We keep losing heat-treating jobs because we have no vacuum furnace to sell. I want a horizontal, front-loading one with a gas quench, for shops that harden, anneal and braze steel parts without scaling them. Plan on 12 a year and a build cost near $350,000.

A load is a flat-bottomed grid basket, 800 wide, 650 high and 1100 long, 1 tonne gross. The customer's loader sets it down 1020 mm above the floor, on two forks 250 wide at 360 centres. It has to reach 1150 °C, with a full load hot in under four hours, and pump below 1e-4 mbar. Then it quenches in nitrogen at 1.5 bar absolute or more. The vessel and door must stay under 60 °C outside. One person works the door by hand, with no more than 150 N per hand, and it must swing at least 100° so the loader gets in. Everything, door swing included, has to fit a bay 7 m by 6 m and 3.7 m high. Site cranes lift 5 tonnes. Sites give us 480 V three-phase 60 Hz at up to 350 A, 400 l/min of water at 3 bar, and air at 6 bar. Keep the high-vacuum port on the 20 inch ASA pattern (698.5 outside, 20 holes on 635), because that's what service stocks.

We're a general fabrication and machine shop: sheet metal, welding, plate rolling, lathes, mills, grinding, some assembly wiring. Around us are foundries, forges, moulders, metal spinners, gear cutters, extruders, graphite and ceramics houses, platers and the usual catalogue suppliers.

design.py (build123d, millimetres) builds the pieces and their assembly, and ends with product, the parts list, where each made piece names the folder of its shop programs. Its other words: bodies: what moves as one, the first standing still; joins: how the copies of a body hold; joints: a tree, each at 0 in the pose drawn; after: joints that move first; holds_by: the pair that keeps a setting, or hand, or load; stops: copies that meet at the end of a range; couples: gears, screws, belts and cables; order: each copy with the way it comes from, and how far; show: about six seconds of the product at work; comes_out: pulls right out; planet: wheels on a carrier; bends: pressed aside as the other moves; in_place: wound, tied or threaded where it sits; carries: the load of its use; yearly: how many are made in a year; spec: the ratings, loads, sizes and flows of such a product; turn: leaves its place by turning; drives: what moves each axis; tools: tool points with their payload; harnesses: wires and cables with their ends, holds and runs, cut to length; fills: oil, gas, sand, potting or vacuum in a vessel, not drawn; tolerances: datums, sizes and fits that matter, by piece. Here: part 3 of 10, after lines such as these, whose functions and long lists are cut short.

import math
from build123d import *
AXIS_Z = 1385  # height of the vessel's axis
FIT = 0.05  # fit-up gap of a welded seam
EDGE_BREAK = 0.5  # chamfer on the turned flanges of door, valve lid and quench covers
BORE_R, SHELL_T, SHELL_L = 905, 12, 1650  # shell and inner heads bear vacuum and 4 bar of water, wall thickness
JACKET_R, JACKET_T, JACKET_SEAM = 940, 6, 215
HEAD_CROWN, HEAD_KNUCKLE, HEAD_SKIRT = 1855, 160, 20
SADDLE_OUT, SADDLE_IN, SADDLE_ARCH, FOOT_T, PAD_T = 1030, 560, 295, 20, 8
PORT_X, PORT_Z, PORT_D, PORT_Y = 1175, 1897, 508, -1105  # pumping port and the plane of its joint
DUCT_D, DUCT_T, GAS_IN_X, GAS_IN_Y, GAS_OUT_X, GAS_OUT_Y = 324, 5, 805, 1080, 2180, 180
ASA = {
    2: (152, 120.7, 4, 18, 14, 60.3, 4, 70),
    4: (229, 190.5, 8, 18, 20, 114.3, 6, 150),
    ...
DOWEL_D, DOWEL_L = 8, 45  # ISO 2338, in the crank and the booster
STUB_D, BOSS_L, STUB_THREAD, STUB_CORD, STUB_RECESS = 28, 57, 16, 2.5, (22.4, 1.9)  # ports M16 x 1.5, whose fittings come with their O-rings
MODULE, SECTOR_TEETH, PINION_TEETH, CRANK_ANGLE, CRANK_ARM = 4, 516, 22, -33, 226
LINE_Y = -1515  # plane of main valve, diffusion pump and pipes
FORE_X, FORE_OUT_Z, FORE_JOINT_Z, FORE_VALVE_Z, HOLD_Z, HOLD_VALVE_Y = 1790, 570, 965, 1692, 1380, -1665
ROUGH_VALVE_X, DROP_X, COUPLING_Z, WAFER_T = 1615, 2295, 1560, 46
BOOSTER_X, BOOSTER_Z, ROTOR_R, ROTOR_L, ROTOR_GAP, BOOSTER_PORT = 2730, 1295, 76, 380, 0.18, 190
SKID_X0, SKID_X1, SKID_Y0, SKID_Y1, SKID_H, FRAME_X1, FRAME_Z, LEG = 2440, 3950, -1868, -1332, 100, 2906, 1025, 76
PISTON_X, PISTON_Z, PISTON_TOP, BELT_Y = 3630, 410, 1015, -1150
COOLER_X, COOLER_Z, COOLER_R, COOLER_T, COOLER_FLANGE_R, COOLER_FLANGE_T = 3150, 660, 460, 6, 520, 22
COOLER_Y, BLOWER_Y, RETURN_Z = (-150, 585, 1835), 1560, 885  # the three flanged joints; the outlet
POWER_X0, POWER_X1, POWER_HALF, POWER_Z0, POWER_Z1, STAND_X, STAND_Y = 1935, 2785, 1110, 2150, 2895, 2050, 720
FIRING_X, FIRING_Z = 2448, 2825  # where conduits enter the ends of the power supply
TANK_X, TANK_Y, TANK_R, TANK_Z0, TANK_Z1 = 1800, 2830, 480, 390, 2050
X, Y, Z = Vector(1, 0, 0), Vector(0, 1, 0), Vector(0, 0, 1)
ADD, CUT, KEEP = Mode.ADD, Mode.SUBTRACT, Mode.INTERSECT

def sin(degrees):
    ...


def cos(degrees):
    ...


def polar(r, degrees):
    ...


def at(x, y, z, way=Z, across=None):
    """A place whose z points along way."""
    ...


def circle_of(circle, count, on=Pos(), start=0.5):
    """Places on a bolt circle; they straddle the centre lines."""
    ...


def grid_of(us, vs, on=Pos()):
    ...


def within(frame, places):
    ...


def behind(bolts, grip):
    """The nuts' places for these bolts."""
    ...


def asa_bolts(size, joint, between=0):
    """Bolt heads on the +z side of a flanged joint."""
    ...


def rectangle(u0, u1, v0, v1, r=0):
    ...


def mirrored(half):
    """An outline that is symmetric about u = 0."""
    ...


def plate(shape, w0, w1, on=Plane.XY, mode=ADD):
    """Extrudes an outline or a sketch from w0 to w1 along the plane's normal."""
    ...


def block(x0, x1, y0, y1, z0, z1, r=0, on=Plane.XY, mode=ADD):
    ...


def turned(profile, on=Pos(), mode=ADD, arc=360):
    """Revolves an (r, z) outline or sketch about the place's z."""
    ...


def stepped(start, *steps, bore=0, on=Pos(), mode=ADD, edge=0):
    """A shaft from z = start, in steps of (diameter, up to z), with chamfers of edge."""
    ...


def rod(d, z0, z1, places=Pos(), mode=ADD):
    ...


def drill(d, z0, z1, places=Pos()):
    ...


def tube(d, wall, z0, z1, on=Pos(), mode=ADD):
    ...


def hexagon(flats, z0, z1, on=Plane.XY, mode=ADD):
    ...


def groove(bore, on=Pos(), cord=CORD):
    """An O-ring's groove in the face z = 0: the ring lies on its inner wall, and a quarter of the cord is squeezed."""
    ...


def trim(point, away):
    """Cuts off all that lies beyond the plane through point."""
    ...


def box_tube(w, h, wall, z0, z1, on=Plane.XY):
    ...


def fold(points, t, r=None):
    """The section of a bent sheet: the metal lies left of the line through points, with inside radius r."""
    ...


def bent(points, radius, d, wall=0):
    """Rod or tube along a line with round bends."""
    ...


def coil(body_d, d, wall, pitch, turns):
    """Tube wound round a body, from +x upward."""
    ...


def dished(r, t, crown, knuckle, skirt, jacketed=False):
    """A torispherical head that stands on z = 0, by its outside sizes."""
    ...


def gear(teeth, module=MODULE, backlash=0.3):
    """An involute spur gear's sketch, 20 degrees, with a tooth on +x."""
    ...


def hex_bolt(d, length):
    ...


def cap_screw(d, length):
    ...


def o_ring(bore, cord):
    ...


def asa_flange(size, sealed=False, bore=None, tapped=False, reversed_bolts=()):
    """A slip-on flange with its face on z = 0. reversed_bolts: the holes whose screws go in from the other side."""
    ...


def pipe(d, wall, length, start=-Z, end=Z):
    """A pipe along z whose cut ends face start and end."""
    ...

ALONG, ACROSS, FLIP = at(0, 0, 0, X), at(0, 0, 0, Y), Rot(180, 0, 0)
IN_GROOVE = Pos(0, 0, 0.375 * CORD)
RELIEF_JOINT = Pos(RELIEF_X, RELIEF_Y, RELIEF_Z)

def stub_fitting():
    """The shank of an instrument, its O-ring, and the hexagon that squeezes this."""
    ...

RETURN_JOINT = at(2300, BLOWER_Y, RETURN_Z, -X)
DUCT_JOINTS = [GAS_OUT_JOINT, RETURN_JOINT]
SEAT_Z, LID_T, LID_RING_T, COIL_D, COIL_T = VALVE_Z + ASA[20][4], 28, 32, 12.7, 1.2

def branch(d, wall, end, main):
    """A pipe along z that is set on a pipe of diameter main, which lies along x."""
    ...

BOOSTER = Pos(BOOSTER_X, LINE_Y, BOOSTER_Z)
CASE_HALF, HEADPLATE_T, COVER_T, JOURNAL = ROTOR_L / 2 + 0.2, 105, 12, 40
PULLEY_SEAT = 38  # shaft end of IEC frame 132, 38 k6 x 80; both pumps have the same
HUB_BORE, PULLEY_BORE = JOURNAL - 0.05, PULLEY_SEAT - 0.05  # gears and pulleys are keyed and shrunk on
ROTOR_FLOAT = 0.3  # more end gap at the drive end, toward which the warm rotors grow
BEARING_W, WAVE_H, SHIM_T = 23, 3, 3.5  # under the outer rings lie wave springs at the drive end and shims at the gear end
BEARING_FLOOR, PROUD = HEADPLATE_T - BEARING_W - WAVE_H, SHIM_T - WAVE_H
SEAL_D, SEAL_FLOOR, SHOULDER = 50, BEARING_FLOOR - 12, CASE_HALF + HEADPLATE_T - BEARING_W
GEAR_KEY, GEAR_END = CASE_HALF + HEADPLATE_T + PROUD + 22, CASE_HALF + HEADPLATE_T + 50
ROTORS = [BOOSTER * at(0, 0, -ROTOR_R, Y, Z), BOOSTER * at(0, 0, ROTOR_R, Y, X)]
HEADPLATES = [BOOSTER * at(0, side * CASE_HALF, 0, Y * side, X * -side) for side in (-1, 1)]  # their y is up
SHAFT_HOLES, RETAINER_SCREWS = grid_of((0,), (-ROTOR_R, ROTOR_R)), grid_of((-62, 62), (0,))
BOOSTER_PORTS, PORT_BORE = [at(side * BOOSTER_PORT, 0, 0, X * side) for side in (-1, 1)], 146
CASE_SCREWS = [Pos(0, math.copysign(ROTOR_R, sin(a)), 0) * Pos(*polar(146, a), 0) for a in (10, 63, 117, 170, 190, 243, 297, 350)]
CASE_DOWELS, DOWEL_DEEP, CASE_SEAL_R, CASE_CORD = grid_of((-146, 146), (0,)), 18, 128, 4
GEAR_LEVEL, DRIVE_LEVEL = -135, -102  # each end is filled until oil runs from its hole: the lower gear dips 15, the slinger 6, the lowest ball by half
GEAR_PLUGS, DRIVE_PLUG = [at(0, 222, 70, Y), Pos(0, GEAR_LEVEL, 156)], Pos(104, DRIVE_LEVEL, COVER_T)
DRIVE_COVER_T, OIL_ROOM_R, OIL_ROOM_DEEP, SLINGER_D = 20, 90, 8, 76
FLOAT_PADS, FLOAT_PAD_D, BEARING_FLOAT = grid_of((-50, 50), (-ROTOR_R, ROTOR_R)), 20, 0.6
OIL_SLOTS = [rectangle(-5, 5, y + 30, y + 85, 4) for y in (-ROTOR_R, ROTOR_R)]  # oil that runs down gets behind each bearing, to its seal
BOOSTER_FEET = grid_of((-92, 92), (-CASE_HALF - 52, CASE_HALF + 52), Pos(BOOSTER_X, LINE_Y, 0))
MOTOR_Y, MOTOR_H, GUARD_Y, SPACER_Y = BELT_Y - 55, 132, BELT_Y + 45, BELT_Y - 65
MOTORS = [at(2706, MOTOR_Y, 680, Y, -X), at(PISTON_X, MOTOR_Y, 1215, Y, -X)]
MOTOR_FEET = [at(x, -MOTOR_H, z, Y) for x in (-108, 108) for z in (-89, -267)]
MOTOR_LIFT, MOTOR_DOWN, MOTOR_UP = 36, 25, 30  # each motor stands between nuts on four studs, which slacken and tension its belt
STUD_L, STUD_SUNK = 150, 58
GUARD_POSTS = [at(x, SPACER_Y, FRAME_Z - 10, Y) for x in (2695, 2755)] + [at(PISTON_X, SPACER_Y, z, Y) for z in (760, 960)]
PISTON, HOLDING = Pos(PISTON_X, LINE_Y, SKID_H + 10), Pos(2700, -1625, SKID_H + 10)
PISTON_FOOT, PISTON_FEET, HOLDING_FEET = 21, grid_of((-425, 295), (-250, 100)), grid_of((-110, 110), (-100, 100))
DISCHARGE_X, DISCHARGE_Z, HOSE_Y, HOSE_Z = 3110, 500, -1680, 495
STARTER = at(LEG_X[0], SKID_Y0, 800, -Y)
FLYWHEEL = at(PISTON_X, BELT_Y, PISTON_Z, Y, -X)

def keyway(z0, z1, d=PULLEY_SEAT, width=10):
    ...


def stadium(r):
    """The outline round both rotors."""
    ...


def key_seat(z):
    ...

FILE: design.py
def lobe_rotor(ends, keys):
    """Two cycloidal lobes along x, with journals; the drive rotor's runs on to its pulley."""
    r, quarter = ROTOR_R / 4, []
    for t in range(0, 91, 5):
        way = 1 if t <= 45 else -1
        point = Vector(*polar(ROTOR_R + way * r, t)) + Vector(*polar(way * r, (4 * way + 1) * t))
        normal = Vector(*polar(1, 3 * t if t <= 45 else 180 - t))
        quarter.append(point - normal * (ROTOR_GAP + 0.6 * sin(2 * t)))  # the flanks are relieved
    quarter = quarter[:8] + [quarter[9]] + quarter[11:]
    half = quarter + [Vector(-p.X, p.Y) for p in quarter[-2:0:-1]]
    with BuildPart() as piece:
        with BuildSketch():
            with BuildLine():
                Spline(*half, *[-p for p in half], periodic=True)
            make_face()
        extrude(amount=ROTOR_L / 2, both=True)
        trim((0, 0, ROTOR_L / 2 - ROTOR_FLOAT), Z)
        stepped(-GEAR_END, (JOURNAL + 0.02, -SHOULDER - PROUD), (SEAL_D, SHOULDER), *[(d + 0.02, z) for d, z in ends], edge=1)
        for d, z in keys:
            plate(key_seat(z), d / 2 - 5, JOURNAL, Plane.YZ, CUT)
    return piece.part


def make_booster_casing():
    with BuildPart() as piece:
        plate(stadium(130), -CASE_HALF, CASE_HALF)
        for z in (-CASE_HALF, CASE_HALF - 18):
            plate(stadium(158), z, z + 18)
        for z in (-126, -46, 34, 114):
            plate(stadium(152), z, z + 12)
        for port in BOOSTER_PORTS:
            stepped(-110, (200, -24), (ASA[8][0], 0), on=port)
            groove(ASA[8][7], port)
            drill(20, -24, 0, circle_of(ASA[8][1], 8, port))
        rod(3 * ROTOR_R, -CASE_HALF, CASE_HALF, SHAFT_HOLES, CUT)
        drill(PORT_BORE, -BOOSTER_PORT, 0, BOOSTER_PORTS)
        for z in (-CASE_HALF, CASE_HALF - 18):
            drill(10, z, z + 18, CASE_SCREWS)
            drill(DOWEL_D, z, z + DOWEL_DEEP, CASE_DOWELS)
    return piece.part


DRIVE_SEATS = [(JOURNAL, BELT_Y - LINE_Y - 20), (PULLEY_SEAT, BELT_Y - LINE_Y + 28)]


def make_drive_rotor():
    return lobe_rotor(DRIVE_SEATS, [(JOURNAL, -GEAR_KEY), (PULLEY_SEAT, BELT_Y - LINE_Y)])


def make_idler_rotor():
    return lobe_rotor([(JOURNAL, CASE_HALF + HEADPLATE_T + 1)], [(JOURNAL, -GEAR_KEY)])


def make_headplate():
    with BuildPart() as piece:
        foot = FRAME_Z - BOOSTER_Z
        plate(stadium(136), 0, HEADPLATE_T)
        for z in (0, HEADPLATE_T - 16):
            plate(stadium(158), z, z + 16)
        for y in (-135, -68, 0, 68, 135):
            block(-156 + abs(y) / 12, 156 - abs(y) / 12, y - 6, y + 6, 16, HEADPLATE_T - 16)
        plate(mirrored([(112, foot), (112, foot + 15), (72, foot + 15), (60, -180)]), 22, 82)
        plate(stadium(118) - stadium(78), 25, HEADPLATE_T, mode=CUT)  # the oil sump
        drill(SEAL_D + 1, 0, HEADPLATE_T, SHAFT_HOLES)
        drill(90, BEARING_FLOOR, HEADPLATE_T, SHAFT_HOLES)
        drill(72, SEAL_FLOOR, HEADPLATE_T, SHAFT_HOLES)
        for slot in OIL_SLOTS:
            plate(slot, SEAL_FLOOR + 10, HEADPLATE_T, mode=CUT)
        drill(11, 0, HEADPLATE_T, CASE_SCREWS)
        drill(13.5, 0, 15, [at(x, foot, 52, Y) for x in (-92, 92)])
        drill(10, HEADPLATE_T - 20, HEADPLATE_T, RETAINER_SCREWS)
        drill(DOWEL_D + 0.03, 0, DOWEL_L - DOWEL_DEEP + 2, CASE_DOWELS)
        for z in (0, HEADPLATE_T):
            plate(stadium(CASE_SEAL_R + 1.4 * CASE_CORD) - stadium(CASE_SEAL_R), z - 0.75 * CASE_CORD, z + 0.75 * CASE_CORD, mode=CUT)
    return piece.part


HEADPLATE_AT = HEADPLATES


def make_casing_seal():
    """An O-ring, as it lies in the groove on each face of a headplate."""
    with BuildPart() as piece:
        with BuildSketch(Plane.XZ) as cord, Locations((CASE_SEAL_R + CASE_CORD / 2, 0)):
            RegularPolygon(CASE_CORD / 2, 12, major_radius=False, rotation=15)  # the round cord
        for half in (Rot(), Rot(0, 0, 180)):
            extrude(half * cord.sketch, ROTOR_R, both=True)
            turned(cord.sketch_local, half * Pos(0, ROTOR_R, 0), arc=180)
    return piece.part


CASING_SEAL_AT = [end * Pos(0, 0, z) for end in HEADPLATES for z in (0.375 * CASE_CORD, HEADPLATE_T - 0.375 * CASE_CORD)]


CASING_DOWEL_AT = [end * hole * Pos(0, 0, -DOWEL_DEEP) for end in HEADPLATES for hole in CASE_DOWELS]


def make_rotor_seal():
    with BuildPart() as piece:
        r, rim, wide = SEAL_D / 2, 36, 10
        turned([(r + 1, 0), (rim, 0), (rim, wide), (rim - 2, wide), (rim - 2, 2), (r + 2.5, 2), (r + 2.5, wide - 1), (r + 1, wide - 1), (r - 0.3, wide - 2.5)])
    return piece.part


ROTOR_SEAL_AT = [end * Pos(0, 0, SEAL_FLOOR) * hole for end in HEADPLATES for hole in SHAFT_HOLES]
DRIVE_SEAL_AT = [HEADPLATES[1] * SHAFT_HOLES[0] * Pos(0, 0, HEADPLATE_T + OIL_ROOM_DEEP + 10) * FLIP]


def make_rotor_bearing_outer_ring():
    with BuildPart() as piece:
        tube(90, 16.95, 0, BEARING_W)
    return piece.part


ROTOR_BEARING_OUTER_RING_AT = [rotor * turn * Pos(0, 0, z) for rotor in ROTORS for turn, z in ((FLIP, SHOULDER + PROUD), (Rot(), SHOULDER))]


def make_rotor_bearing_inner_ring():
    with BuildPart() as piece:
        tube(56, 8, 0, BEARING_W)
    return piece.part


ROTOR_BEARING_INNER_RING_AT = ROTOR_BEARING_OUTER_RING_AT


def make_rotor_shim():
    """It is ground at assembly, until its rotor stands 0.20 off the gear end's headplate under the spring's preload."""
    with BuildPart() as piece:
        tube(89.8, 6, 0, SHIM_T)
    return piece.part


def make_wave_spring():
    """Its 350 N take the play out of both bearings of a rotor, away from the gear end."""
    with BuildPart() as piece:
        tube(89.6, 6, 0, WAVE_H)
    return piece.part


ROTOR_SHIM_AT, WAVE_SPRING_AT = (within(end * Pos(0, 0, BEARING_FLOOR), SHAFT_HOLES) for end in HEADPLATES)


def make_bearing_retainer():
    """It clamps both outer rings at the gear end onto their shims, and so stays clear of the headplate."""
    with BuildPart() as piece:
        plate(stadium(76), 0, 6)
        drill(78, 0, 6, SHAFT_HOLES)
        drill(24, 0, 6, Pos(0, -8, 0))  # oil reaches the lower slot here
        drill(11, 0, 6, RETAINER_SCREWS)
    return piece.part


BEARING_RETAINER = HEADPLATES[0] * Pos(0, 0, HEADPLATE_T + PROUD)
RETAINER_SCREW_AT = within(BEARING_RETAINER * Pos(0, 0, 6), RETAINER_SCREWS)


def make_timing_gear():
    with BuildPart() as piece:
        plate(gear(round(2 * ROTOR_R / MODULE), backlash=0.12), 8, 40)
        rod(54, 0, 8)
        drill(HUB_BORE, 0, 40)
        keyway(0, 40, JOURNAL)
    return piece.part


TIMING_GEAR_AT = [rotor * FLIP * Pos(0, 0, CASE_HALF + HEADPLATE_T + PROUD) for rotor in ROTORS]

def make_gear_cover():
    with BuildPart() as piece:
        plate(stadium(132), 0, 140)
        fillet(piece.edges().group_by(Axis.Z)[-1], 36)
        plate(stadium(162), 0, COVER_T)
        block(-62, 62, -45, 65, 135, 143, 6)
        rod(34, 100, 156, Pos(0, GEAR_LEVEL, 0))
        rod(30, 190, 222, at(0, 0, 70, Y))
        rod(40, COVER_T, 75, grid_of((-126, 126), (0,)))
        plate(stadium(123), 0, 105, mode=CUT)
        plate(stadium(100), 105, 130, mode=CUT)
        for plug, depth in zip(GEAR_PLUGS, (24, 27)):
            drill(12, -depth, 0, plug)
        drill(11, 0, COVER_T, CASE_SCREWS)
    return piece.part


def make_oil_slinger():
    """It throws oil from the drive end's sump over bearings and seals. Its sleeve, shrunk on with sealant, is the shaft seal's track."""
    with BuildPart() as piece:
        stepped(0, (54, 2), (SLINGER_D, 6), (SEAL_D, DRIVE_COVER_T), bore=HUB_BORE)
        chamfer(piece.edges().group_by(Axis.Z)[-1].sort_by(SortBy.LENGTH)[-1], 1.5)
    return piece.part


def make_drive_end_cover():
    """Its recess joins the sump to both bearings, which float at this end as far as four pads: a hot rotor grows by 0.4."""
    with BuildPart() as piece:
        plate(stadium(158), 0, DRIVE_COVER_T)
        plate(stadium(OIL_ROOM_R), 0, OIL_ROOM_DEEP, mode=CUT)
        rod(FLOAT_PAD_D, BEARING_FLOAT, OIL_ROOM_DEEP, FLOAT_PADS)
        stepped(0, (72, OIL_ROOM_DEEP + 10), (SEAL_D + 4, DRIVE_COVER_T), on=SHAFT_HOLES[0], mode=CUT)
        drill(12, -COVER_T, 0, DRIVE_PLUG)
        drill(24, 0, DRIVE_COVER_T, DRIVE_PLUG)
        drill(11, 0, COVER_T, CASE_SCREWS)
        drill(18, COVER_T, DRIVE_COVER_T, CASE_SCREWS)
    return piece.part


def make_casing_screw():
    return cap_screw(10, 130)


CASING_SCREW_AT = [end * Pos(0, 0, HEADPLATE_T + COVER_T) * hole for end in HEADPLATES for hole in CASE_SCREWS]


def make_oil_plug():
    with BuildPart() as piece:
        stepped(-12, (12, 0), (17, 3))
        hexagon(13, 3, 9)
    return piece.part


OIL_PLUG_AT = [end * Pos(0, 0, HEADPLATE_T) * plug for end, plugs in zip(HEADPLATES, (GEAR_PLUGS, [DRIVE_PLUG])) for plug in plugs]


BOOSTER_FOOT_SCREW_AT = within(Pos(0, 0, FRAME_Z + 15), BOOSTER_FEET)


PISTON_PUMP_SCREW_AT = within(PISTON * Pos(0, 0, PISTON_FOOT), PISTON_FEET)


def motor_case(d, length, height, feet, shaft, hole):
    """A finned foot motor behind z = 0, with its feet toward -y and its terminal box toward +x."""
    with BuildPart() as piece:
        stepped(-length, (d - 24, -20), (0.6 * d, 0))
        for a in range(-30, 211, 20):
            block(d / 2 - 16, d / 2, -2.5, 2.5, 30 - length, -35, on=Rot(0, 0, a))
        reach, (z0, z1) = feet[-1].position.X + hole, sorted({foot.position.Z for foot in feet})
        plate(mirrored([(reach, -height), (reach, 15 - height), (0.6 * reach, 15 - height), (0.4 * reach, -0.3 * d)]), z0 - 25, z1 + 25)
        plate(rectangle(-55, 55, -length / 2 - 65, 65 - length / 2, 10), d / 2 - 30, d / 2 + 50, Plane.YZ)
        drill(shaft + 0.1, 20 - length, 0)
        drill(hole, 0, 15, feet)
        drill(2 * hole, 15, 90, feet)
    return piece.part


PUMP_MOTOR = "three-phase foot motor 132, 480 V 7.5 kW 1750 rpm"


def make_pump_motor():
    return motor_case(236, 330, MOTOR_H, MOTOR_FEET, PULLEY_SEAT, 13.5)


PUMP_MOTOR_AT = MOTORS


def make_pump_motor_cowl():
    with BuildPart() as piece:
        turned([(0, 110), (122, 110, 35), (122, -25), (106, -25), (106, 0), (119, 0), (119, 80), (109, 98), (92, 107), (0, 107)])
        for r in (30, 48, 66, 84):
            for a in range(5, 360, 90):
                turned(rectangle(r - 9, r, 100, 112), Rot(0, 0, a), CUT, 80)
    return piece.part


PUMP_MOTOR_COWL_AT = [motor * Pos(0, 0, -330) * FLIP for motor in MOTORS]


def make_pump_motor_shaft():
    with BuildPart() as piece:
        rod(PULLEY_SEAT + 0.02, -310, 80)
        keyway(37, 73)
    return piece.part


PUMP_MOTOR_SHAFT_AT = MOTORS


def make_stud_m12x150():
    with BuildPart() as piece:
        stepped(0, (12, STUD_L), edge=1)
    return piece.part


MOTOR_FOOT_AT = [motor * foot for motor in MOTORS for foot in MOTOR_FEET]
MOTOR_STUD_AT = [foot * Pos(0, 0, -MOTOR_LIFT - STUD_SUNK) for foot in MOTOR_FOOT_AT]
JACK_NUT_AT, MOTOR_NUT_AT = behind(MOTOR_FOOT_AT, 0), [foot * Pos(0, 0, 15) for foot in MOTOR_FOOT_AT]

PULLEYS = [MOTORS[0] * Pos(0, 0, 55), ROTORS[0] * Pos(0, 0, BELT_Y - LINE_Y), MOTORS[1] * Pos(0, 0, 55), FLYWHEEL]
PULLEY_D = (190, 140, 140, 500)  # pitch diameters
VEES, VEE_W, VEE_DEEP, VEE_ANGLE, VEE_RIM = (-7.5, 7.5), 12.7, 14, 38, 3  # grooves for section SPA of ISO 4183


def vee(z, deep):
    """A groove's section as (height above the rim, z)."""
    return [(h, z + side * (VEE_W / 2 + h * sin(VEE_ANGLE / 2) / cos(VEE_ANGLE / 2))) for side, h in ((-1, 0.5), (-1, -deep), (1, -deep), (1, 0.5))]


def pulley(d):
    stepped(-20, (d + 2 * VEE_RIM, 20), bore=PULLEY_BORE, edge=1)
    for middle in VEES:
        turned([(d / 2 + VEE_RIM + h, z) for h, z in vee(middle, VEE_DEEP)], mode=CUT)
    keyway(-20, 20)


def flywheel_web():
    for side in (Rot(), FLIP):
        turned(rectangle(45, PULLEY_D[3] / 2 - 45, 7, 40, 6), side, CUT)
    drill(90, -20, 20, circle_of(250, 6))


def v_belt(k):
    near, far = (d / 2 + VEE_RIM for d in PULLEY_D[k : k + 2])
    with BuildPart() as piece:
        plate(round_both(k, near + 3, far + 3), -14, 14)
        loft([Pos(0, 0, z) * round_both(k, near + h, far + h) for middle in VEES for h, z in vee(middle, 9)], ruled=True, mode=CUT)
    return piece.part


def round_both(k, near, far, beyond=0):
    """The outline round pulley k and the next at these radii, seen from pulley k and drawn out beyond it."""
    other = (PULLEYS[k].inverse() * PULLEYS[k + 1]).position
    heading, lean = math.degrees(math.atan2(other.Y, other.X)), math.degrees(math.acos((near - far) / other.length))
    with BuildSketch() as sketch:
        with BuildLine():
            first = CenterArc(polar(-beyond, heading), near, heading + lean, 360 - 2 * lean)
            second = CenterArc((other.X, other.Y), far, heading - lean, 2 * lean)
            Line(first @ 1, second @ 0)
            Line(second @ 1, first @ 0)
        make_face()
    return sketch.sketch


GUARDS = {0: (118, 118, 15), 2: (115, 298, 0)}  # by the motor's pulley: the two radii, and room for taking up the belt
GUARD_BACK = -42


def guard_outline(k, more=0):
    near, far, beyond = GUARDS[k]
    return round_both(k, near + more, far + more, beyond)


def guard_rim(k):
    with BuildPart() as piece:
        plate(guard_outline(k, 2), GUARD_BACK, GUARD_Y - BELT_Y)
        plate(guard_outline(k), GUARD_BACK, GUARD_Y - BELT_Y, mode=CUT)
    return piece.part


def guard_back(k):
    """It sits on the posts behind the pulleys; the guard's rim holds it against their collars."""
    own, z0 = PULLEYS[k].inverse(), GUARD_BACK - 2
    with BuildPart() as piece:
        plate(guard_outline(k, 2), z0, GUARD_BACK)
        drill(18.4, 0, 200, within(own, GUARD_POSTS[k : k + 2]))
        drill(46, z0, GUARD_BACK, own * PULLEYS[k + 1])
        block(-22, 22, -22 - MOTOR_DOWN, 22 + MOTOR_UP, z0, GUARD_BACK, 20, mode=CUT)
    return piece.part


def guard_face(k):
    with BuildPart() as piece:
        plate(guard_outline(k), GUARD_Y - BELT_Y - 2, GUARD_Y - BELT_Y)
        drill(9, 0, 200, within(PULLEYS[k].inverse(), GUARD_POSTS[k : k + 2]))
    return piece.part


def make_pulley_key():
    with BuildPart() as piece:
        block(0, 8, -5, 5, -18, 18)
    return piece.part


PULLEY_KEY_AT = [place * Pos(PULLEY_SEAT / 2 - 5, 0, 0) for place in PULLEYS]
GEAR_KEY_AT = [rotor * Pos(JOURNAL / 2 - 5, 0, -GEAR_KEY) for rotor in ROTORS]


def make_booster_motor_pulley():
    with BuildPart() as piece:
        pulley(PULLEY_D[0])
    return piece.part


def make_small_pulley():
    with BuildPart() as piece:
        pulley(PULLEY_D[1])
    return piece.part


def make_flywheel():
    with BuildPart() as piece:
        pulley(PULLEY_D[3])
        flywheel_web()
    return piece.part


def make_booster_belt():
    return v_belt(0)


def make_piston_belt():
    return v_belt(2)


def make_guard_post():
    with BuildPart() as piece:
        stepped(-18, (10, 0), (25, BELT_Y + GUARD_BACK - 2 - SPACER_Y), (18, GUARD_Y - SPACER_Y - 2))
        drill(8, GUARD_Y - SPACER_Y - 24, GUARD_Y - SPACER_Y)
    return piece.part


GUARD_POST_AT = GUARD_POSTS


def make_booster_guard():
    return guard_face(0)


def make_booster_guard_rim():
    return guard_rim(0)


def make_booster_guard_back():
    return guard_back(0)


def make_piston_guard():
    return guard_face(2)


def make_piston_guard_rim():
    return guard_rim(2)


def make_piston_guard_back():
    return guard_back(2)


GUARD_SCREW_AT = [post * Pos(0, 0, GUARD_Y - SPACER_Y) for post in GUARD_POSTS]


def enclosure(w, h, d, tab=0):
    """A small steel box with its screwed lid toward z and a fixing tab above and below."""
    with BuildPart() as piece:
        block(tab - w / 2, tab + w / 2, -h / 2, h / 2, 0, d - 14, 4)
        block(tab - w / 2 - 2, tab + w / 2 + 2, -h / 2 - 2, h / 2 + 2, d - 14, d, 6)
        rod(8, d, d + 2.5, grid_of((tab - w / 2 + 10, tab + w / 2 - 10), (10 - h / 2, h / 2 - 10)))
        block(-16, 16, -h / 2 - 22, h / 2 + 22, 0, 3, 5)
        drill(6.6, 0, 3, tab_holes(h))
    return piece.part


def tab_holes(h, on=Pos()):
    return grid_of((0,), (-h / 2 - 12, h / 2 + 12), on)


def make_pump_terminal_box():
    return enclosure(250, 252, 117, 100)


PUMP_BOX_SCREW_AT = tab_holes(252, STARTER * Pos(0, 0, 3))


# ---------------------------------------------------------------- vacuum lines and butterfly valves

# Each valve's z lies along its pipe and its x along its stem: place, neck, actuator's length and side
BUTTERFLIES = {
    6: (at(ROUGH_VALVE_X, LINE_Y, PORT_Z, X, -Y), 210, 235, 122),
    4: (at(FORE_X, LINE_Y, FORE_VALVE_Z, Z, -Y), 185, 160, 100),
    2: (at(FORE_X, HOLD_VALVE_Y, HOLD_Z, -Y, -X), 105, 160, 100),
}
STEMS = {6: (20, 14), 4: (16, 11), 2: (16, 11)}  # diameter, and the square of ISO 5211
SHANK_PLAY, SQUARE_PLAY, PILOT_PLAY = 0.05, 0.06, 0.1  # taken off the stem
DISC_WALL, DISC_LAND, SEAT_SQUEEZE, HOLD_ELBOW_Y = 3, 3, 0.5, -1836
FORE_JOINT, FORE_GAUGE = Pos(FORE_X, LINE_Y, FORE_JOINT_Z), at(0, 0, 490, -X)
FORE_BOSS = FORE_JOINT * FORE_GAUGE * Pos(0, 0, 49 + BOSS_L)
BOOSTER_JOINTS = within(BOOSTER, BOOSTER_PORTS)
DISCHARGE_JOINT = Pos(DISCHARGE_X, LINE_Y, DISCHARGE_Z)


def clear_bore(size):
    return ASA[size][5] - 2 * ASA[size][6]


def wafer_faces(size):
    return [BUTTERFLIES[size][0] * turn * Pos(0, 0, WAFER_T / 2) for turn in (FLIP, Rot())]


def pad_holes(size):
    return [at(BUTTERFLIES[size][1] - 10, y, 0, -X) for y in (-28, 28)]


def seat_d(size):
    return round(ASA[size][5] + 20)


def disc_hub(size):
    """How far the disc's two flats lie from its middle; each is as wide as the disc is thick."""
    return math.floor(math.sqrt((clear_bore(size) / 2) ** 2 - (STEMS[size][0] / 2 + DISC_WALL) ** 2))


def disc_square(size):
    """From where to where along the stem a second square drives the disc; beyond it the stem is a thinner pilot."""
    return -disc_hub(size), 2 * STEMS[size][1] + 4 - disc_hub(size)


def wafer_seat(size):
    """A rubber liner that seals against the disc's rim, the stem and both flanges; its two pads press on the disc's flats, all round the stem."""
    half, pad = WAFER_T / 2 + SEAT_SQUEEZE, disc_hub(size) - SEAT_SQUEEZE
    with BuildPart() as piece:
        rod(seat_d(size) + SEAT_SQUEEZE, -half, half, Rot(0, 0, 90))  # pressed into the body
        with BuildSketch() as bore:
            Circle(clear_bore(size) / 2 - SEAT_SQUEEZE)
            Rectangle(2 * pad, seat_d(size), mode=KEEP)
        plate(bore.sketch, -half, half, mode=CUT)
        drill(STEMS[size][0] - SEAT_SQUEEZE, 0, seat_d(size), ALONG)
        drill(STEMS[size][1] - SEAT_SQUEEZE, -seat_d(size), 0, ALONG)
    return piece.part


def wafer_body(size):
    neck = BUTTERFLIES[size][1]
    with BuildPart() as piece:
        rod(math.floor(ASA[size][1] - ASA[size][3] - 2), -WAFER_T / 2, WAFER_T / 2)
        plate([(0, -18), (neck - 10, -18, 3), (neck - 10, -38), (neck, -38), (neck, 38), (neck - 10, 38), (neck - 10, 18, 3), (0, 18)], -WAFER_T / 2, WAFER_T / 2)
        drill(seat_d(size), -WAFER_T, WAFER_T, Rot(0, 0, 90))
        drill(STEMS[size][0], 0, neck, ALONG)
        drill(STEMS[size][1], -neck, 0, ALONG)
        drill(6.6, -10, 0, pad_holes(size))
    return piece.part


def ball_slice(size):
    with BuildSketch() as section:
        Circle(math.hypot(clear_bore(size), DISC_LAND) / 2)
        Rectangle(clear_bore(size) / 2, STEMS[size][0] + 2 * DISC_WALL, align=(Align.MIN, Align.CENTER), mode=KEEP)
    turned(section.sketch, Rot(0, 0, 90))


def wafer_disc(size):
    """A slice of a ball, so that it swings clear of the bore. The stem's holes end within two flats, where the seat shuts them off."""
    r = clear_bore(size) / 2
    with BuildPart() as piece:
        ball_slice(size)
        block(-disc_hub(size), disc_hub(size), -r - 1, r + 1, -r, r, mode=KEEP)
        drill(STEMS[size][0], disc_square(size)[1], r + 1, ALONG)
        block(-r - 1, disc_square(size)[1], *[side * (STEMS[size][1] / 2 + 0.02) for side in (-1, 1)] * 2, mode=CUT)
    return piece.part


def wafer_stem(size):
    neck, (d, square), (start, end) = BUTTERFLIES[size][1], STEMS[size], disc_square(size)
    with BuildPart() as piece:
        stepped(-seat_d(size) / 2 - 9, (square - PILOT_PLAY, end + 0.5), (d - SHANK_PLAY, neck), on=ALONG)
        block(start + 3, neck + 18, *[side * (square - SQUARE_PLAY) / 2 for side in (-1, 1)] * 2)
    return piece.part


def actuator_case(size):
    _, neck, length, side = BUTTERFLIES[size]
    with BuildPart() as piece:
        block(neck, neck + side, -side / 2, side / 2, 18 - length / 2, length / 2 - 18, 16)
        block(neck + 3, neck + side - 3, 3 - side / 2, side / 2 - 3, -length / 2, length / 2, 10)
        rod(13, -length / 2 - 5, length / 2 + 5, grid_of((neck + 16, neck + side - 16), (16 - side / 2, side / 2 - 16)))
        stepped(neck, (24.1, neck + 30), (36.1, neck + 60), (24.1, neck + side), on=ALONG, mode=CUT)
        drill(6, -24, -10, pad_holes(size))
    return piece.part


def actuator_shaft(size):
    """The pinion shaft, with its pointer."""
    _, neck, _, side = BUTTERFLIES[size]
    with BuildPart() as piece:
        stepped(neck + 0.2, (24, neck + 30.05), (36, neck + 59.95), (24, neck + side + 1), on=ALONG)
        plate([(-16, -15, 5), (36, 0, 2), (-16, 15, 5)], neck + side + 0.2, neck + side + 12, Plane.YZ)
        block(neck, neck + 19, *[side * (STEMS[size][1] / 2 + 0.02) for side in (-1, 1)] * 2, mode=CUT)
    return piece.part


def make_roughing_flange():
    """Half of its holes are tapped, so two like flanges clamp the valve."""
    return asa_flange(6, reversed_bolts=range(ASA[6][2] // 2))


ROUGHING_FLANGE_AT = wafer_faces(6)


def make_foreline_flange():
    return asa_flange(4)


FORELINE_FLANGE_AT, TAPPED_FLANGE_AT = [FORE_JOINT, wafer_faces(4)[0], DISCHARGE_JOINT], [RELIEF_JOINT * FLIP, wafer_faces(4)[1], FORE_JOINT * FLIP]


def make_holding_flange():
    return asa_flange(2)


HOLDING_FLANGE_AT = wafer_faces(2)


def make_inlet_flange():
    return asa_flange(8, bore=ASA[6][5] + 2 * FIT)


def make_outlet_flange():
    return asa_flange(8, bore=ASA[4][5] + 2 * FIT)


FORELINE_SEAL_AT = [joint * FLIP * IN_GROOVE for joint in (FORE_JOINT, DISCHARGE_JOINT)]
VALVE_FLANGE_SEAL_AT = [TAPPED_FLANGE_AT[1] * IN_GROOVE]

ROUGHING_ACTUATOR = "rack-and-pinion air actuator, 90 degrees, 90 N m at 6 bar, spring return"


def make_roughing_valve_body():
    return wafer_body(6)


def make_roughing_seat():
    return wafer_seat(6)


def make_roughing_disc():
    return wafer_disc(6)


def make_roughing_stem():
    return wafer_stem(6)


def make_roughing_actuator_shaft():
    return actuator_shaft(6)


def make_roughing_actuator():
    return actuator_case(6)


ROUGHING_ACTUATOR_SCREW_AT = within(BUTTERFLIES[6][0], pad_holes(6))


def make_booster_seal():
    return o_ring(240, 7)


BOOSTER_SEAL_AT = [joint * FLIP * IN_GROOVE for joint in BOOSTER_JOINTS]


def make_booster_inlet():
    return pipe(*ASA[6][5:7], BOOSTER_X - BOOSTER_PORT - DROP_X - 6, start=X - Z)


def make_lower_drop():
    return pipe(*ASA[6][5:7], COUPLING_Z - BOOSTER_Z - 10, start=X - Z)


def make_coupling_ring():
    with BuildPart() as piece:
        rod(196, 0, 10)
        for ear in circle_of(226, 3, Rot(0, 0, 20)):
            block(-25, 16, -16, 16, 0, 10, 10, ear)
            drill(13.5, 0, 10, ear)
        drill(ASA[6][5] + 2 * FIT, 0, 10)
    return piece.part


COUPLING_RING_AT = [Pos(DROP_X, LINE_Y, COUPLING_Z + dz) for dz in (-62, 52)]


def make_coupling_sleeve():
    with BuildPart() as piece:
        stepped(-52, (182, -42), (188, -24), (182, 24), (188, 42), (182, 52), bore=ASA[6][5])
    return piece.part


def make_foreline_riser():
    with BuildPart() as piece:
        tube(*ASA[4][5:7], 5, FORE_VALVE_Z - FORE_JOINT_Z - WAFER_T / 2 - 5)
        drill(clear_bore(2), 0, 80, at(0, 0, HOLD_Z - FORE_JOINT_Z, -Y))
        drill(STUB_D + 2 * FIT, 0, 80, FORE_GAUGE)
    return piece.part


def make_holding_stub():
    return branch(*ASA[2][5:7], LINE_Y - HOLD_VALVE_Y - WAFER_T / 2 - 4, ASA[4][5])


SMALL_ACTUATOR = "rack-and-pinion air actuator, 90 degrees, 40 N m at 6 bar, spring return"


def make_foreline_valve_body():
    return wafer_body(4)


def make_foreline_seat():
    return wafer_seat(4)


def make_foreline_disc():
    return wafer_disc(4)


def make_foreline_stem():
    return wafer_stem(4)


def make_small_actuator_shaft():
    return actuator_shaft(4)


def make_small_actuator():
    return actuator_case(4)


SMALL_ACTUATOR_AT = [BUTTERFLIES[size][0] * Pos(BUTTERFLIES[size][1] - BUTTERFLIES[4][1], 0, 0) for size in (4, 2)]
FORELINE_ACTUATOR_SCREW_AT = within(BUTTERFLIES[4][0], pad_holes(4))


def make_holding_valve_body():
    return wafer_body(2)


def make_holding_seat():
    return wafer_seat(2)


def make_holding_disc():
    return wafer_disc(2)


def make_holding_stem():
    return wafer_stem(2)


HOLDING_ACTUATOR_SCREW_AT = within(BUTTERFLIES[2][0], pad_holes(2))


def make_roughing_header():
    with BuildPart() as piece:
        tube(*ASA[6][5:7], ROUGH_VALVE_X + WAFER_T / 2 + 6 - DROP_X, 100, Rot(0, 0, 90))
        trim((0, 0, 0), Z + X)
        drill(clear_bore(4), 0, 100, at(0, 0, FORE_X - DROP_X, X))
    return piece.part


def make_foreline_stub():
    return branch(*ASA[4][5:7], PORT_Z - FORE_VALVE_Z - WAFER_T / 2 - 5, ASA[6][5])


def make_upper_drop():
    return pipe(*ASA[6][5:7], PORT_Z - COUPLING_Z - 10, end=Z - X)


FORELINE_VALVE_BOLT_AT = asa_bolts(4, BUTTERFLIES[4][0] * FLIP, WAFER_T)


def make_holding_pipe():
    return pipe(*ASA[2][5:7], HOLD_VALVE_Y - HOLD_ELBOW_Y - WAFER_T / 2 - 4, start=X - Z)


def make_holding_spout():
    return pipe(*ASA[2][5:7], 180, start=X - Z)


HOLDING_VALVE_BOLT_AT = asa_bolts(2, BUTTERFLIES[2][0], WAFER_T)


HOLDING_VALVE_NUT_AT = behind(HOLDING_VALVE_BOLT_AT, WAFER_T + 2 * ASA[2][4])


def make_foreline_gauge():
    with BuildPart() as piece:
        stub_fitting()
        rod(20, 0, 44)
        stepped(0, (14, 60), (34, 115), (26, 130), on=at(0, 0, 32, -Y))
    return piece.part


FORELINE_SCREW_AT = asa_bolts(4, FORE_JOINT)


COUPLING_EARS = circle_of(226, 3, COUPLING_RING_AT[1] * Pos(0, 0, 10) * Rot(0, 0, 20))
COUPLING_STUD_AT = [ear * Pos(0, 0, 13 - STUD_L) for ear in COUPLING_EARS]
COUPLING_NUT_AT = COUPLING_EARS + behind(COUPLING_EARS, 124)


def make_roughing_valve_bolt():
    return hex_bolt(20, 90)


ROUGHING_VALVE_BOLT_AT = [bolt for face in ROUGHING_FLANGE_AT for bolt in asa_bolts(6, face)[ASA[6][2] // 2 :]]


def make_holding_hose():
    with BuildPart() as piece:
        across = HOSE_Y - HOLD_ELBOW_Y
        bent([(0, 0, HOLD_Z - HOSE_Z - 130), (0, 0, -60), (520, across, 0), (870, across, 0)], 220, ASA[2][5] + 7, 4.4)
        for clip in (at(0, 0, HOLD_Z - HOSE_Z - 155, -Z), at(840, across, 0, -X)):
            tube(ASA[2][5] + 9, 2, -6, 6, clip)
            block(-12, 12, 33, 44, -7, 7, 2, clip)
    return piece.part


def make_booster_outlet():
    return pipe(*ASA[4][5:7], DISCHARGE_X - BOOSTER_X - BOOSTER_PORT - 6, start=X - Z)


def make_discharge_drop():
    return pipe(*ASA[4][5:7], BOOSTER_Z - DISCHARGE_Z - 5, start=X - Z)


BOOSTER_FLANGE_SCREW_AT = [bolt for joint in BOOSTER_JOINTS for bolt in asa_bolts(8, joint)]


DISCHARGE_SCREW_AT = asa_bolts(4, DISCHARGE_JOINT)


# ---------------------------------------------------------------- stand of the power supply

POWER_L, POST = POWER_X1 - POWER_X0, 100


def make_stand_post():
    with BuildPart() as piece:
        box_tube(POST, POST, 5, 0, POWER_Z0 - POST - 12)
    return piece.part


STAND_POST_AT = grid_of((STAND_X,), (-STAND_Y, STAND_Y), Pos(0, 0, 12))


def make_stand_tie():
    with BuildPart() as piece:
        box_tube(POST, POST, 5, POST / 2 - STAND_Y, STAND_Y - POST / 2)
    return piece.part


STAND_TIE_AT = [at(STAND_X, 0, z, Y) for z in (SADDLE_ARCH - POST / 2, 1950)]


def make_foot_plate():
    with BuildPart() as piece:
        block(-100, 100, -100, 100, -12, 0, 5)
    return piece.part


STAND_FOOT_AT = STAND_POST_AT


def make_stand_beam():
    with BuildPart() as piece:
        box_tube(POST, POST, 5, 0, POWER_L)
    return piece.part


STAND_BEAM_AT = [at(POWER_X0, y, POWER_Z0 - POST / 2, X) for y in (-STAND_Y, STAND_Y)]


def make_stand_brace():
    with BuildPart() as piece:
        length = (POWER_Z0 - POST - 1240) / cos(36)
        box_tube(75, 75, 4, -100, length + 100)
        trim((0, 0, 0), (0, cos(36), -sin(36)))
        trim((0, 0, length), (0, sin(36), cos(36)))
    return piece.part


STAND_BRACE_AT = [at(STAND_X + POST / 2, y, 1240, Vector(sin(36), 0, cos(36)), Y) for y in (-STAND_Y, STAND_Y)]


def make_stand_stay():
    with BuildPart() as piece:
        centre = STAND_X - POST / 2 - SHELL_L - HEAD_SKIRT + math.sqrt((HEAD_CROWN - HEAD_KNUCKLE) ** 2 - (JACKET_R - HEAD_KNUCKLE) ** 2)
        block(0, 250, -40, 40, -6, 6)
        drill(2 * (HEAD_CROWN + FIT), -6, 6, Pos(centre, STAND_Y, 0))
    return piece.part


STAND_STAY_AT = [at(STAND_X - POST / 2, side * STAND_Y, AXIS_Z, Z * side, -X) for side in (-1, 1)]


# ---------------------------------------------------------------- quench unit and its ducts

COOLER = at(COOLER_X, 0, COOLER_Z, Y, -X)  # z along the unit, x toward the furnace, y up
COOLER_JOINTS = [COOLER * Pos(0, 0, y) for y in COOLER_Y]
COOLER_BOLTS, COOLER_BORE = circle_of(996, 12), COOLER_R - COOLER_T
COOLER_HEAD = (COOLER_R, COOLER_T, 900, 90, 24)  # radius, wall, crown, knuckle, skirt
DRAIN_X, DRAIN_Y, DRAIN_Z, FEED_X, FEED_Y, FEED_Z, DROP_D, MAINS_Z = 3300, 400, 1605, 3215, 435, 1745, 48.3, 2900
WATER_DROPS = [at(COOLER_X - x, 0, y, Y) for x, y in ((DRAIN_X, DRAIN_Y), (FEED_X, FEED_Y))]
COIL_HALF, BLOWER_H, BLOWER_FACE = 240, 200, 1340
BLOWER = COOLER * Pos(0, 0, BLOWER_FACE)
BLOWER_FEET = [at(x, -BLOWER_H, z, Y) for x in (-159, 159) for z in (-133, -438)]
WHEEL_SEAT, WHEEL_Z0, WHEEL_Z1 = 55, 2, 112  # shaft end of IEC frame 200, 55 m6 x 110 with an M20 centre hole
COIL_SCREWS = [at(x, -COIL_HALF, -116, Y) for x in (-250, 250)]
RISER_TOP, RISER_D, COIL_BOSS_D, COIL_BOSS_L, UNION_THREAD, UNION_SEAT = 395, 86, 64, 75, 42, 46
RISERS = [drop * Pos(0, 0, RISER_TOP) for drop in WATER_DROPS]
COOLER_BOXES = [at(COOLER_X + COOLER_R + 8, y, COOLER_Z - 5, X) for y in (925, 410)]
VENT_X = 570


def cooler_shell(k):
    tube(2 * COOLER_R, COOLER_T, COOLER_Y[k] + 6, COOLER_Y[k + 1] - 6, Rot(0, 0, -90))


def cooler_flange(hole):
    stepped(0, (2 * COOLER_FLANGE_R, COOLER_FLANGE_T), bore=2 * (COOLER_R + FIT), edge=EDGE_BREAK)
    drill(hole, 0, COOLER_FLANGE_T, COOLER_BOLTS)


def cooler_shelf(top, t, z0, z1):
    half = math.sqrt(COOLER_BORE**2 - (top - t) ** 2) - FIT
    block(-half, half, top - t, top, z0, z1)


def make_cooler_seal_flange():
    with BuildPart() as piece:
        cooler_flange(16)
        groove(940)
    return piece.part


COOLER_SEAL_FLANGE_AT = [joint * FLIP for joint in COOLER_JOINTS]


def make_cooler_flange():
    with BuildPart() as piece:
        cooler_flange(18)
    return piece.part


COOLER_FLANGE_AT = COOLER_JOINTS


def make_cooler_cover():
    with BuildPart() as piece:
        dished(*COOLER_HEAD)
    return piece.part


COOLER_COVER_AT = [COOLER_JOINTS[0] * FLIP * Pos(0, 0, 6), COOLER_JOINTS[2] * Pos(0, 0, 6)]


def make_cooler_seal():
    return o_ring(940, 7)


COOLER_SEAL_AT = [joint * FLIP * IN_GROOVE for joint in COOLER_JOINTS]


def make_duct_flange():
    return asa_flange(12)


DUCT_FLANGE_AT = DUCT_JOINTS


def make_duct_seal():
    return o_ring(360, 7)


DUCT_SEAL_AT = [joint * FLIP * IN_GROOVE for joint in DUCT_JOINTS]


DUCT_COIL, DUCT_COIL_AT = (DUCT_D, COIL_D, COIL_T, 16, 2), at(GAS_OUT_X - ASA[12][4] - 40, GAS_OUT_Y, AXIS_Z, X, Z)


def make_duct_coil():
    """It keeps the hot duct's seal cool."""
    with BuildPart() as piece:
        coil(*DUCT_COIL)
    return piece.part


def make_exchanger_shell():
    with BuildPart() as piece:
        cooler_shell(0)
        drill(DUCT_D - 2 * DUCT_T, 0, COOLER_FLANGE_R, at(0, 0, GAS_OUT_Y, Y))
        drill(DROP_D + 2 * FIT, 0, COOLER_FLANGE_R, at(0, 0, 0, -X))
        drill(COIL_BOSS_D + FIT, 0, COOLER_FLANGE_R, WATER_DROPS)
    return piece.part


def make_coil_tray():
    """The gas falls through the coil and this tray, and passes under the baffle to the blower; the folded end keeps hot gas from going round."""
    with BuildPart() as piece:
        plate(fold([(-COOLER_BORE, -150), (-COIL_HALF, -150), (-COIL_HALF, -100)], 8, 12), -370, 370, Plane.YZ)
        rod(2 * (COOLER_BORE - 1), -150, -100, mode=KEEP)
        cooler_shelf(-COIL_HALF, 8, -122, 486)
        block(-250, 250, -COOLER_R, 0, -80, 380, mode=CUT)
        drill(10, -8, 0, COIL_SCREWS)
    return piece.part


def make_coil_baffle():
    with BuildPart() as piece:
        rod(2 * (COOLER_BORE - FIT), 480, 486)
        trim((0, -COIL_HALF, 0), -Y)
    return piece.part

def make_cooling_coil():
    """Its two risers are brazed on and leak-tested by its maker; they give 3 mm, so that it slides in under the bosses."""
    with BuildPart() as piece:
        block(-280, 280, -COIL_HALF, COIL_HALF, 365, 470)
        for z in range(-100, 360, 30):
            block(-280, 280, -COIL_HALF, COIL_HALF, z, z + 3)
        rod(22, -112, 370, grid_of((-190, 0, 190), (-120, 120)))
        for x in (-282, 280):
            block(x, x + 2, -COIL_HALF, COIL_HALF, -100, 470)  # the casing keeps the gas between the fins
        block(-280, 280, -COIL_HALF, 5 - COIL_HALF, -145, -100)
        drill(11, 0, 5, COIL_SCREWS)
        for riser in RISERS:
            folds = [(d, z + rise) for z in range(-130, -50, 16) for d, rise in ((50, 0), (60, 8))]
            stepped(COIL_HALF - RISER_TOP, *folds, (50, -36), (RISER_D, 0), on=riser)
            stepped(COIL_HALF - RISER_TOP - 30, (32, -28), (UNION_THREAD, 0), on=riser, mode=CUT)
            groove(66, riser, 4)
    return piece.part


def make_coil_boss():
    """A riser's O-ring seals the vacuum on its foot. The water joint lies within that ring, in air, and a leak there shows at the weep hole."""
    with BuildPart() as piece:
        stepped(0, (RISER_D - 2, 10), (COIL_BOSS_D, COIL_BOSS_L), bore=UNION_THREAD + 1, edge=1)
        drill(3, 0, COIL_BOSS_D, at(0, 0, COIL_BOSS_L - 4, Y))
    return piece.part


def make_coil_union():
    """Its stud screws into a riser from outside and draws this up against the boss; the pipe comes off at its nut."""
    with BuildPart() as piece:
        stepped(-COIL_BOSS_L - 24, (UNION_THREAD, 0), (60, UNION_SEAT + 14))
        hexagon(62, 0, 12)
        hexagon(68, 16, 42)
        stepped(-COIL_BOSS_L - 24, (32, UNION_SEAT), (DROP_D + 0.1, UNION_SEAT + 14), mode=CUT)
    return piece.part


COIL_BOSS_AT = within(COOLER, RISERS)
RISER_SEAL_AT, COIL_UNION_AT = ([place * Pos(0, 0, z) for place in COIL_BOSS_AT] for z in (-1.5, COIL_BOSS_L))
COIL_SCREW_AT = [COOLER * hole * Pos(0, 0, 5) for hole in COIL_SCREWS]

DUCT_KNEE = 120
KNEE_IN, KNEE_OUT = Vector(sin(22.5), 0, -cos(22.5)), Vector(sin(22.5), 0, cos(22.5))  # mitres of a 45 degree bend toward x


def make_hot_duct_neck():
    with BuildPart() as piece:
        tube(DUCT_D, DUCT_T, 0, AXIS_Z - COOLER_Z)
        trim((0, 0, AXIS_Z - COOLER_Z - DUCT_KNEE), KNEE_OUT)
        drill(2 * (COOLER_R + FIT), -DUCT_D, DUCT_D, ACROSS)
    return piece.part


def make_hot_duct_knee():
    return pipe(DUCT_D, DUCT_T, DUCT_KNEE / cos(45), KNEE_IN, KNEE_OUT)


def make_hot_duct():
    return pipe(DUCT_D, DUCT_T, COOLER_X - DUCT_KNEE - GAS_OUT_X - 6, end=KNEE_OUT)


def make_blower_shell():
    with BuildPart() as piece:
        cooler_shell(1)
        drill(DUCT_D - 2 * DUCT_T, 0, COOLER_FLANGE_R, at(0, RETURN_Z - COOLER_Z, BLOWER_Y, X))
        drill(DROP_D + 2 * FIT, -40, 0, COOLER.inverse() * COOLER_BOXES[0])
    return piece.part


def make_blower_bed():
    with BuildPart() as piece:
        cooler_shelf(-BLOWER_H, 16, -560, -40)
        drill(16, -16, 0, BLOWER_FEET)
    return piece.part


BLOWER_MOTOR = "three-phase foot motor 200L, 480 V 37 kW 3540 rpm, wound for vacuum"


def make_blower_motor():
    return motor_case(380, 640, BLOWER_H, BLOWER_FEET, 65, 18)


def make_blower_motor_shaft():
    with BuildPart() as piece:
        stepped(-620, (65, WHEEL_Z0), (WHEEL_SEAT + 0.02, WHEEL_Z1))
        keyway(WHEEL_Z0 + 10, WHEEL_Z1 - 10, WHEEL_SEAT, 16)
        drill(20, WHEEL_Z1 - 42, WHEEL_Z1)
    return piece.part


def make_blower_key():
    with BuildPart() as piece:
        block(0, 10, -8, 8, 0, 90)
    return piece.part


BLOWER_SCREW_AT = [BLOWER * foot * Pos(0, 0, 15) for foot in BLOWER_FEET]


def make_blower_partition():
    with BuildPart() as piece:
        stepped(0, (2 * (COOLER_BORE - FIT), 8), bore=320)
    return piece.part


WHEEL_BORE, WHEEL_FACE = WHEEL_SEAT - 0.05, WHEEL_Z1 + 2  # shrunk on; the hub stands beyond the shaft's end


def make_wheel_washer():
    """The screw in the shaft's end draws it on the hub, and the hub against the shaft's shoulder."""
    with BuildPart() as piece:
        stepped(0, (72, 10), bore=21)
    return piece.part


WHEEL_SCREW_AT = [BLOWER * Pos(0, 0, WHEEL_FACE + 10)]


def make_blower_wheel():
    with BuildPart() as piece:
        turned([(0, WHEEL_Z0), (46, WHEEL_Z0), (52, 100), (75, 168), (310, 168), (310, 180), (0, 180)])
        stepped(WHEEL_Z0, (WHEEL_BORE, WHEEL_FACE), (76, 180), mode=CUT)
        turned([(160, 52), (172, 52), (172, 64), (310, 110), (310, 120), (160, 70)])
        for k in range(12):
            plate([(120, 170), (165, 68), (306, 115), (306, 170)], -4, 4, Rot(0, 0, 30 * k + 15) * Plane.XZ.location)
        keyway(WHEEL_Z0, WHEEL_FACE, WHEEL_SEAT, 16)
    return piece.part


RETURN_X = RETURN_JOINT.position.X


def make_return_neck():
    with BuildPart() as piece:
        tube(DUCT_D, DUCT_T, 0, COOLER_X - RETURN_X - 6)
        drill(2 * (COOLER_R + FIT), -DUCT_D, DUCT_D, at(COOLER_Z - RETURN_Z, 0, 0, Y, -X))
    return piece.part


COOLER_SCREW_AT = [joint * Pos(0, 0, COOLER_FLANGE_T) * hole for joint in COOLER_JOINTS for hole in COOLER_BOLTS]


COVER_LUG_AT = [COOLER_JOINTS[2] * at(0, COOLER_FLANGE_R, COOLER_FLANGE_T / 2, Y, X)]


def make_cooler_foot():
    with BuildPart() as piece:
        plate(mirrored([(255, 0), (255, 15), (175, 240)]), -6, 6)
        drill(2 * (COOLER_R + FIT), -6, 6, Pos(0, COOLER_Z - 10, 0))
    return piece.part


COOLER_FOOT_AT = [at(COOLER_X, y, 10, Y, -X) for y in (-112, 540, 1785)]


def make_cooler_sole():
    with BuildPart() as piece:
        block(-260, 260, -10, 0, -12, 48)
    return piece.part


COOLER_SOLE_AT = COOLER_FOOT_AT


def make_cooler_box_pad():
    with BuildPart() as piece:
        block(-40, 40, -130, 130, -8, 0)
        drill(6, -8, 0, tab_holes(205))
        drill(56, -8, 0)
    return piece.part


COOLER_BOX_PAD_AT = COOLER_BOXES


def make_blower_feedthrough():
    with BuildPart() as piece:
        stepped(-40, (40, -22), (DROP_D, 0))
    return piece.part


def make_blower_terminal_box():
    return enclosure(230, 205, 130)


def make_cooler_terminal_box():
    return enclosure(190, 205, 80)


COOLER_BOX_SCREW_AT = [screw for box in COOLER_BOXES for screw in tab_holes(205, box * Pos(0, 0, 3))]


BLOWER_HUB, BLOWER_EXIT = (COOLER_BOXES[0] * Pos(84, 205 / 2, 62)).position, Vector(POWER_X0 + POWER_X1 - FIRING_X, POWER_HALF, FIRING_Z)
BLOWER_WAY = [BLOWER_HUB, Vector(BLOWER_HUB.X, BLOWER_HUB.Y, FIRING_Z), BLOWER_EXIT + Y * 200, BLOWER_EXIT]


def make_blower_conduit():
    with BuildPart() as piece:
        bent([point - BLOWER_WAY[0] for point in BLOWER_WAY], 100, DROP_D, 3)
    return piece.part


def make_vent_pipe():
    """After the quench the gas leaves here, by the vent valve, for the roof."""
    with BuildPart() as piece:
        bent([(COOLER_BORE - 4, 0, 0), (VENT_X, 0, 0), (VENT_X, -110, 0)], 75, DROP_D, 4)
    return piece.part


def make_gas_valve():
    """One vents the furnace and one fills it. The ball has a seat on each side, so it holds the quench gas in and the air out."""
    with BuildPart() as piece:
        stepped(-40, (60, -22), (80, 42), (60, 60))
        for z in (-22, 30):
            block(-44, 44, -44, 44, z, z + 12, 10)
        rod(36, 0, 85, at(0, 0, 10, Y))
        block(-45, 45, 85, 215, -50, 70, 12)
        stepped(-40, (40, 40), (DROP_D + 0.1, 60), mode=CUT)
    return piece.part


VENT_VALVE, VALVE_GLAND = at(COOLER_X + VENT_X, -150, COOLER_Z, -Y), at(0, 140, -50, -Z)


def make_vent_stack():
    with BuildPart() as piece:
        bent([(0, -190, 0), (0, -300, 0), (0, -300, MAINS_Z - COOLER_Z)], 75, DROP_D, 4)
    return piece.part


def make_return_duct():
    with BuildPart() as piece:
        tube(DUCT_D, DUCT_T, 0, RETURN_X - GAS_IN_X + DUCT_D)
        trim((0, 0, RETURN_X - GAS_IN_X - 6), Z + X)
        drill(DROP_D + 2 * FIT, 0, DUCT_D, at(0, 0, RETURN_X - TANK_X - 6, X))
    return piece.part
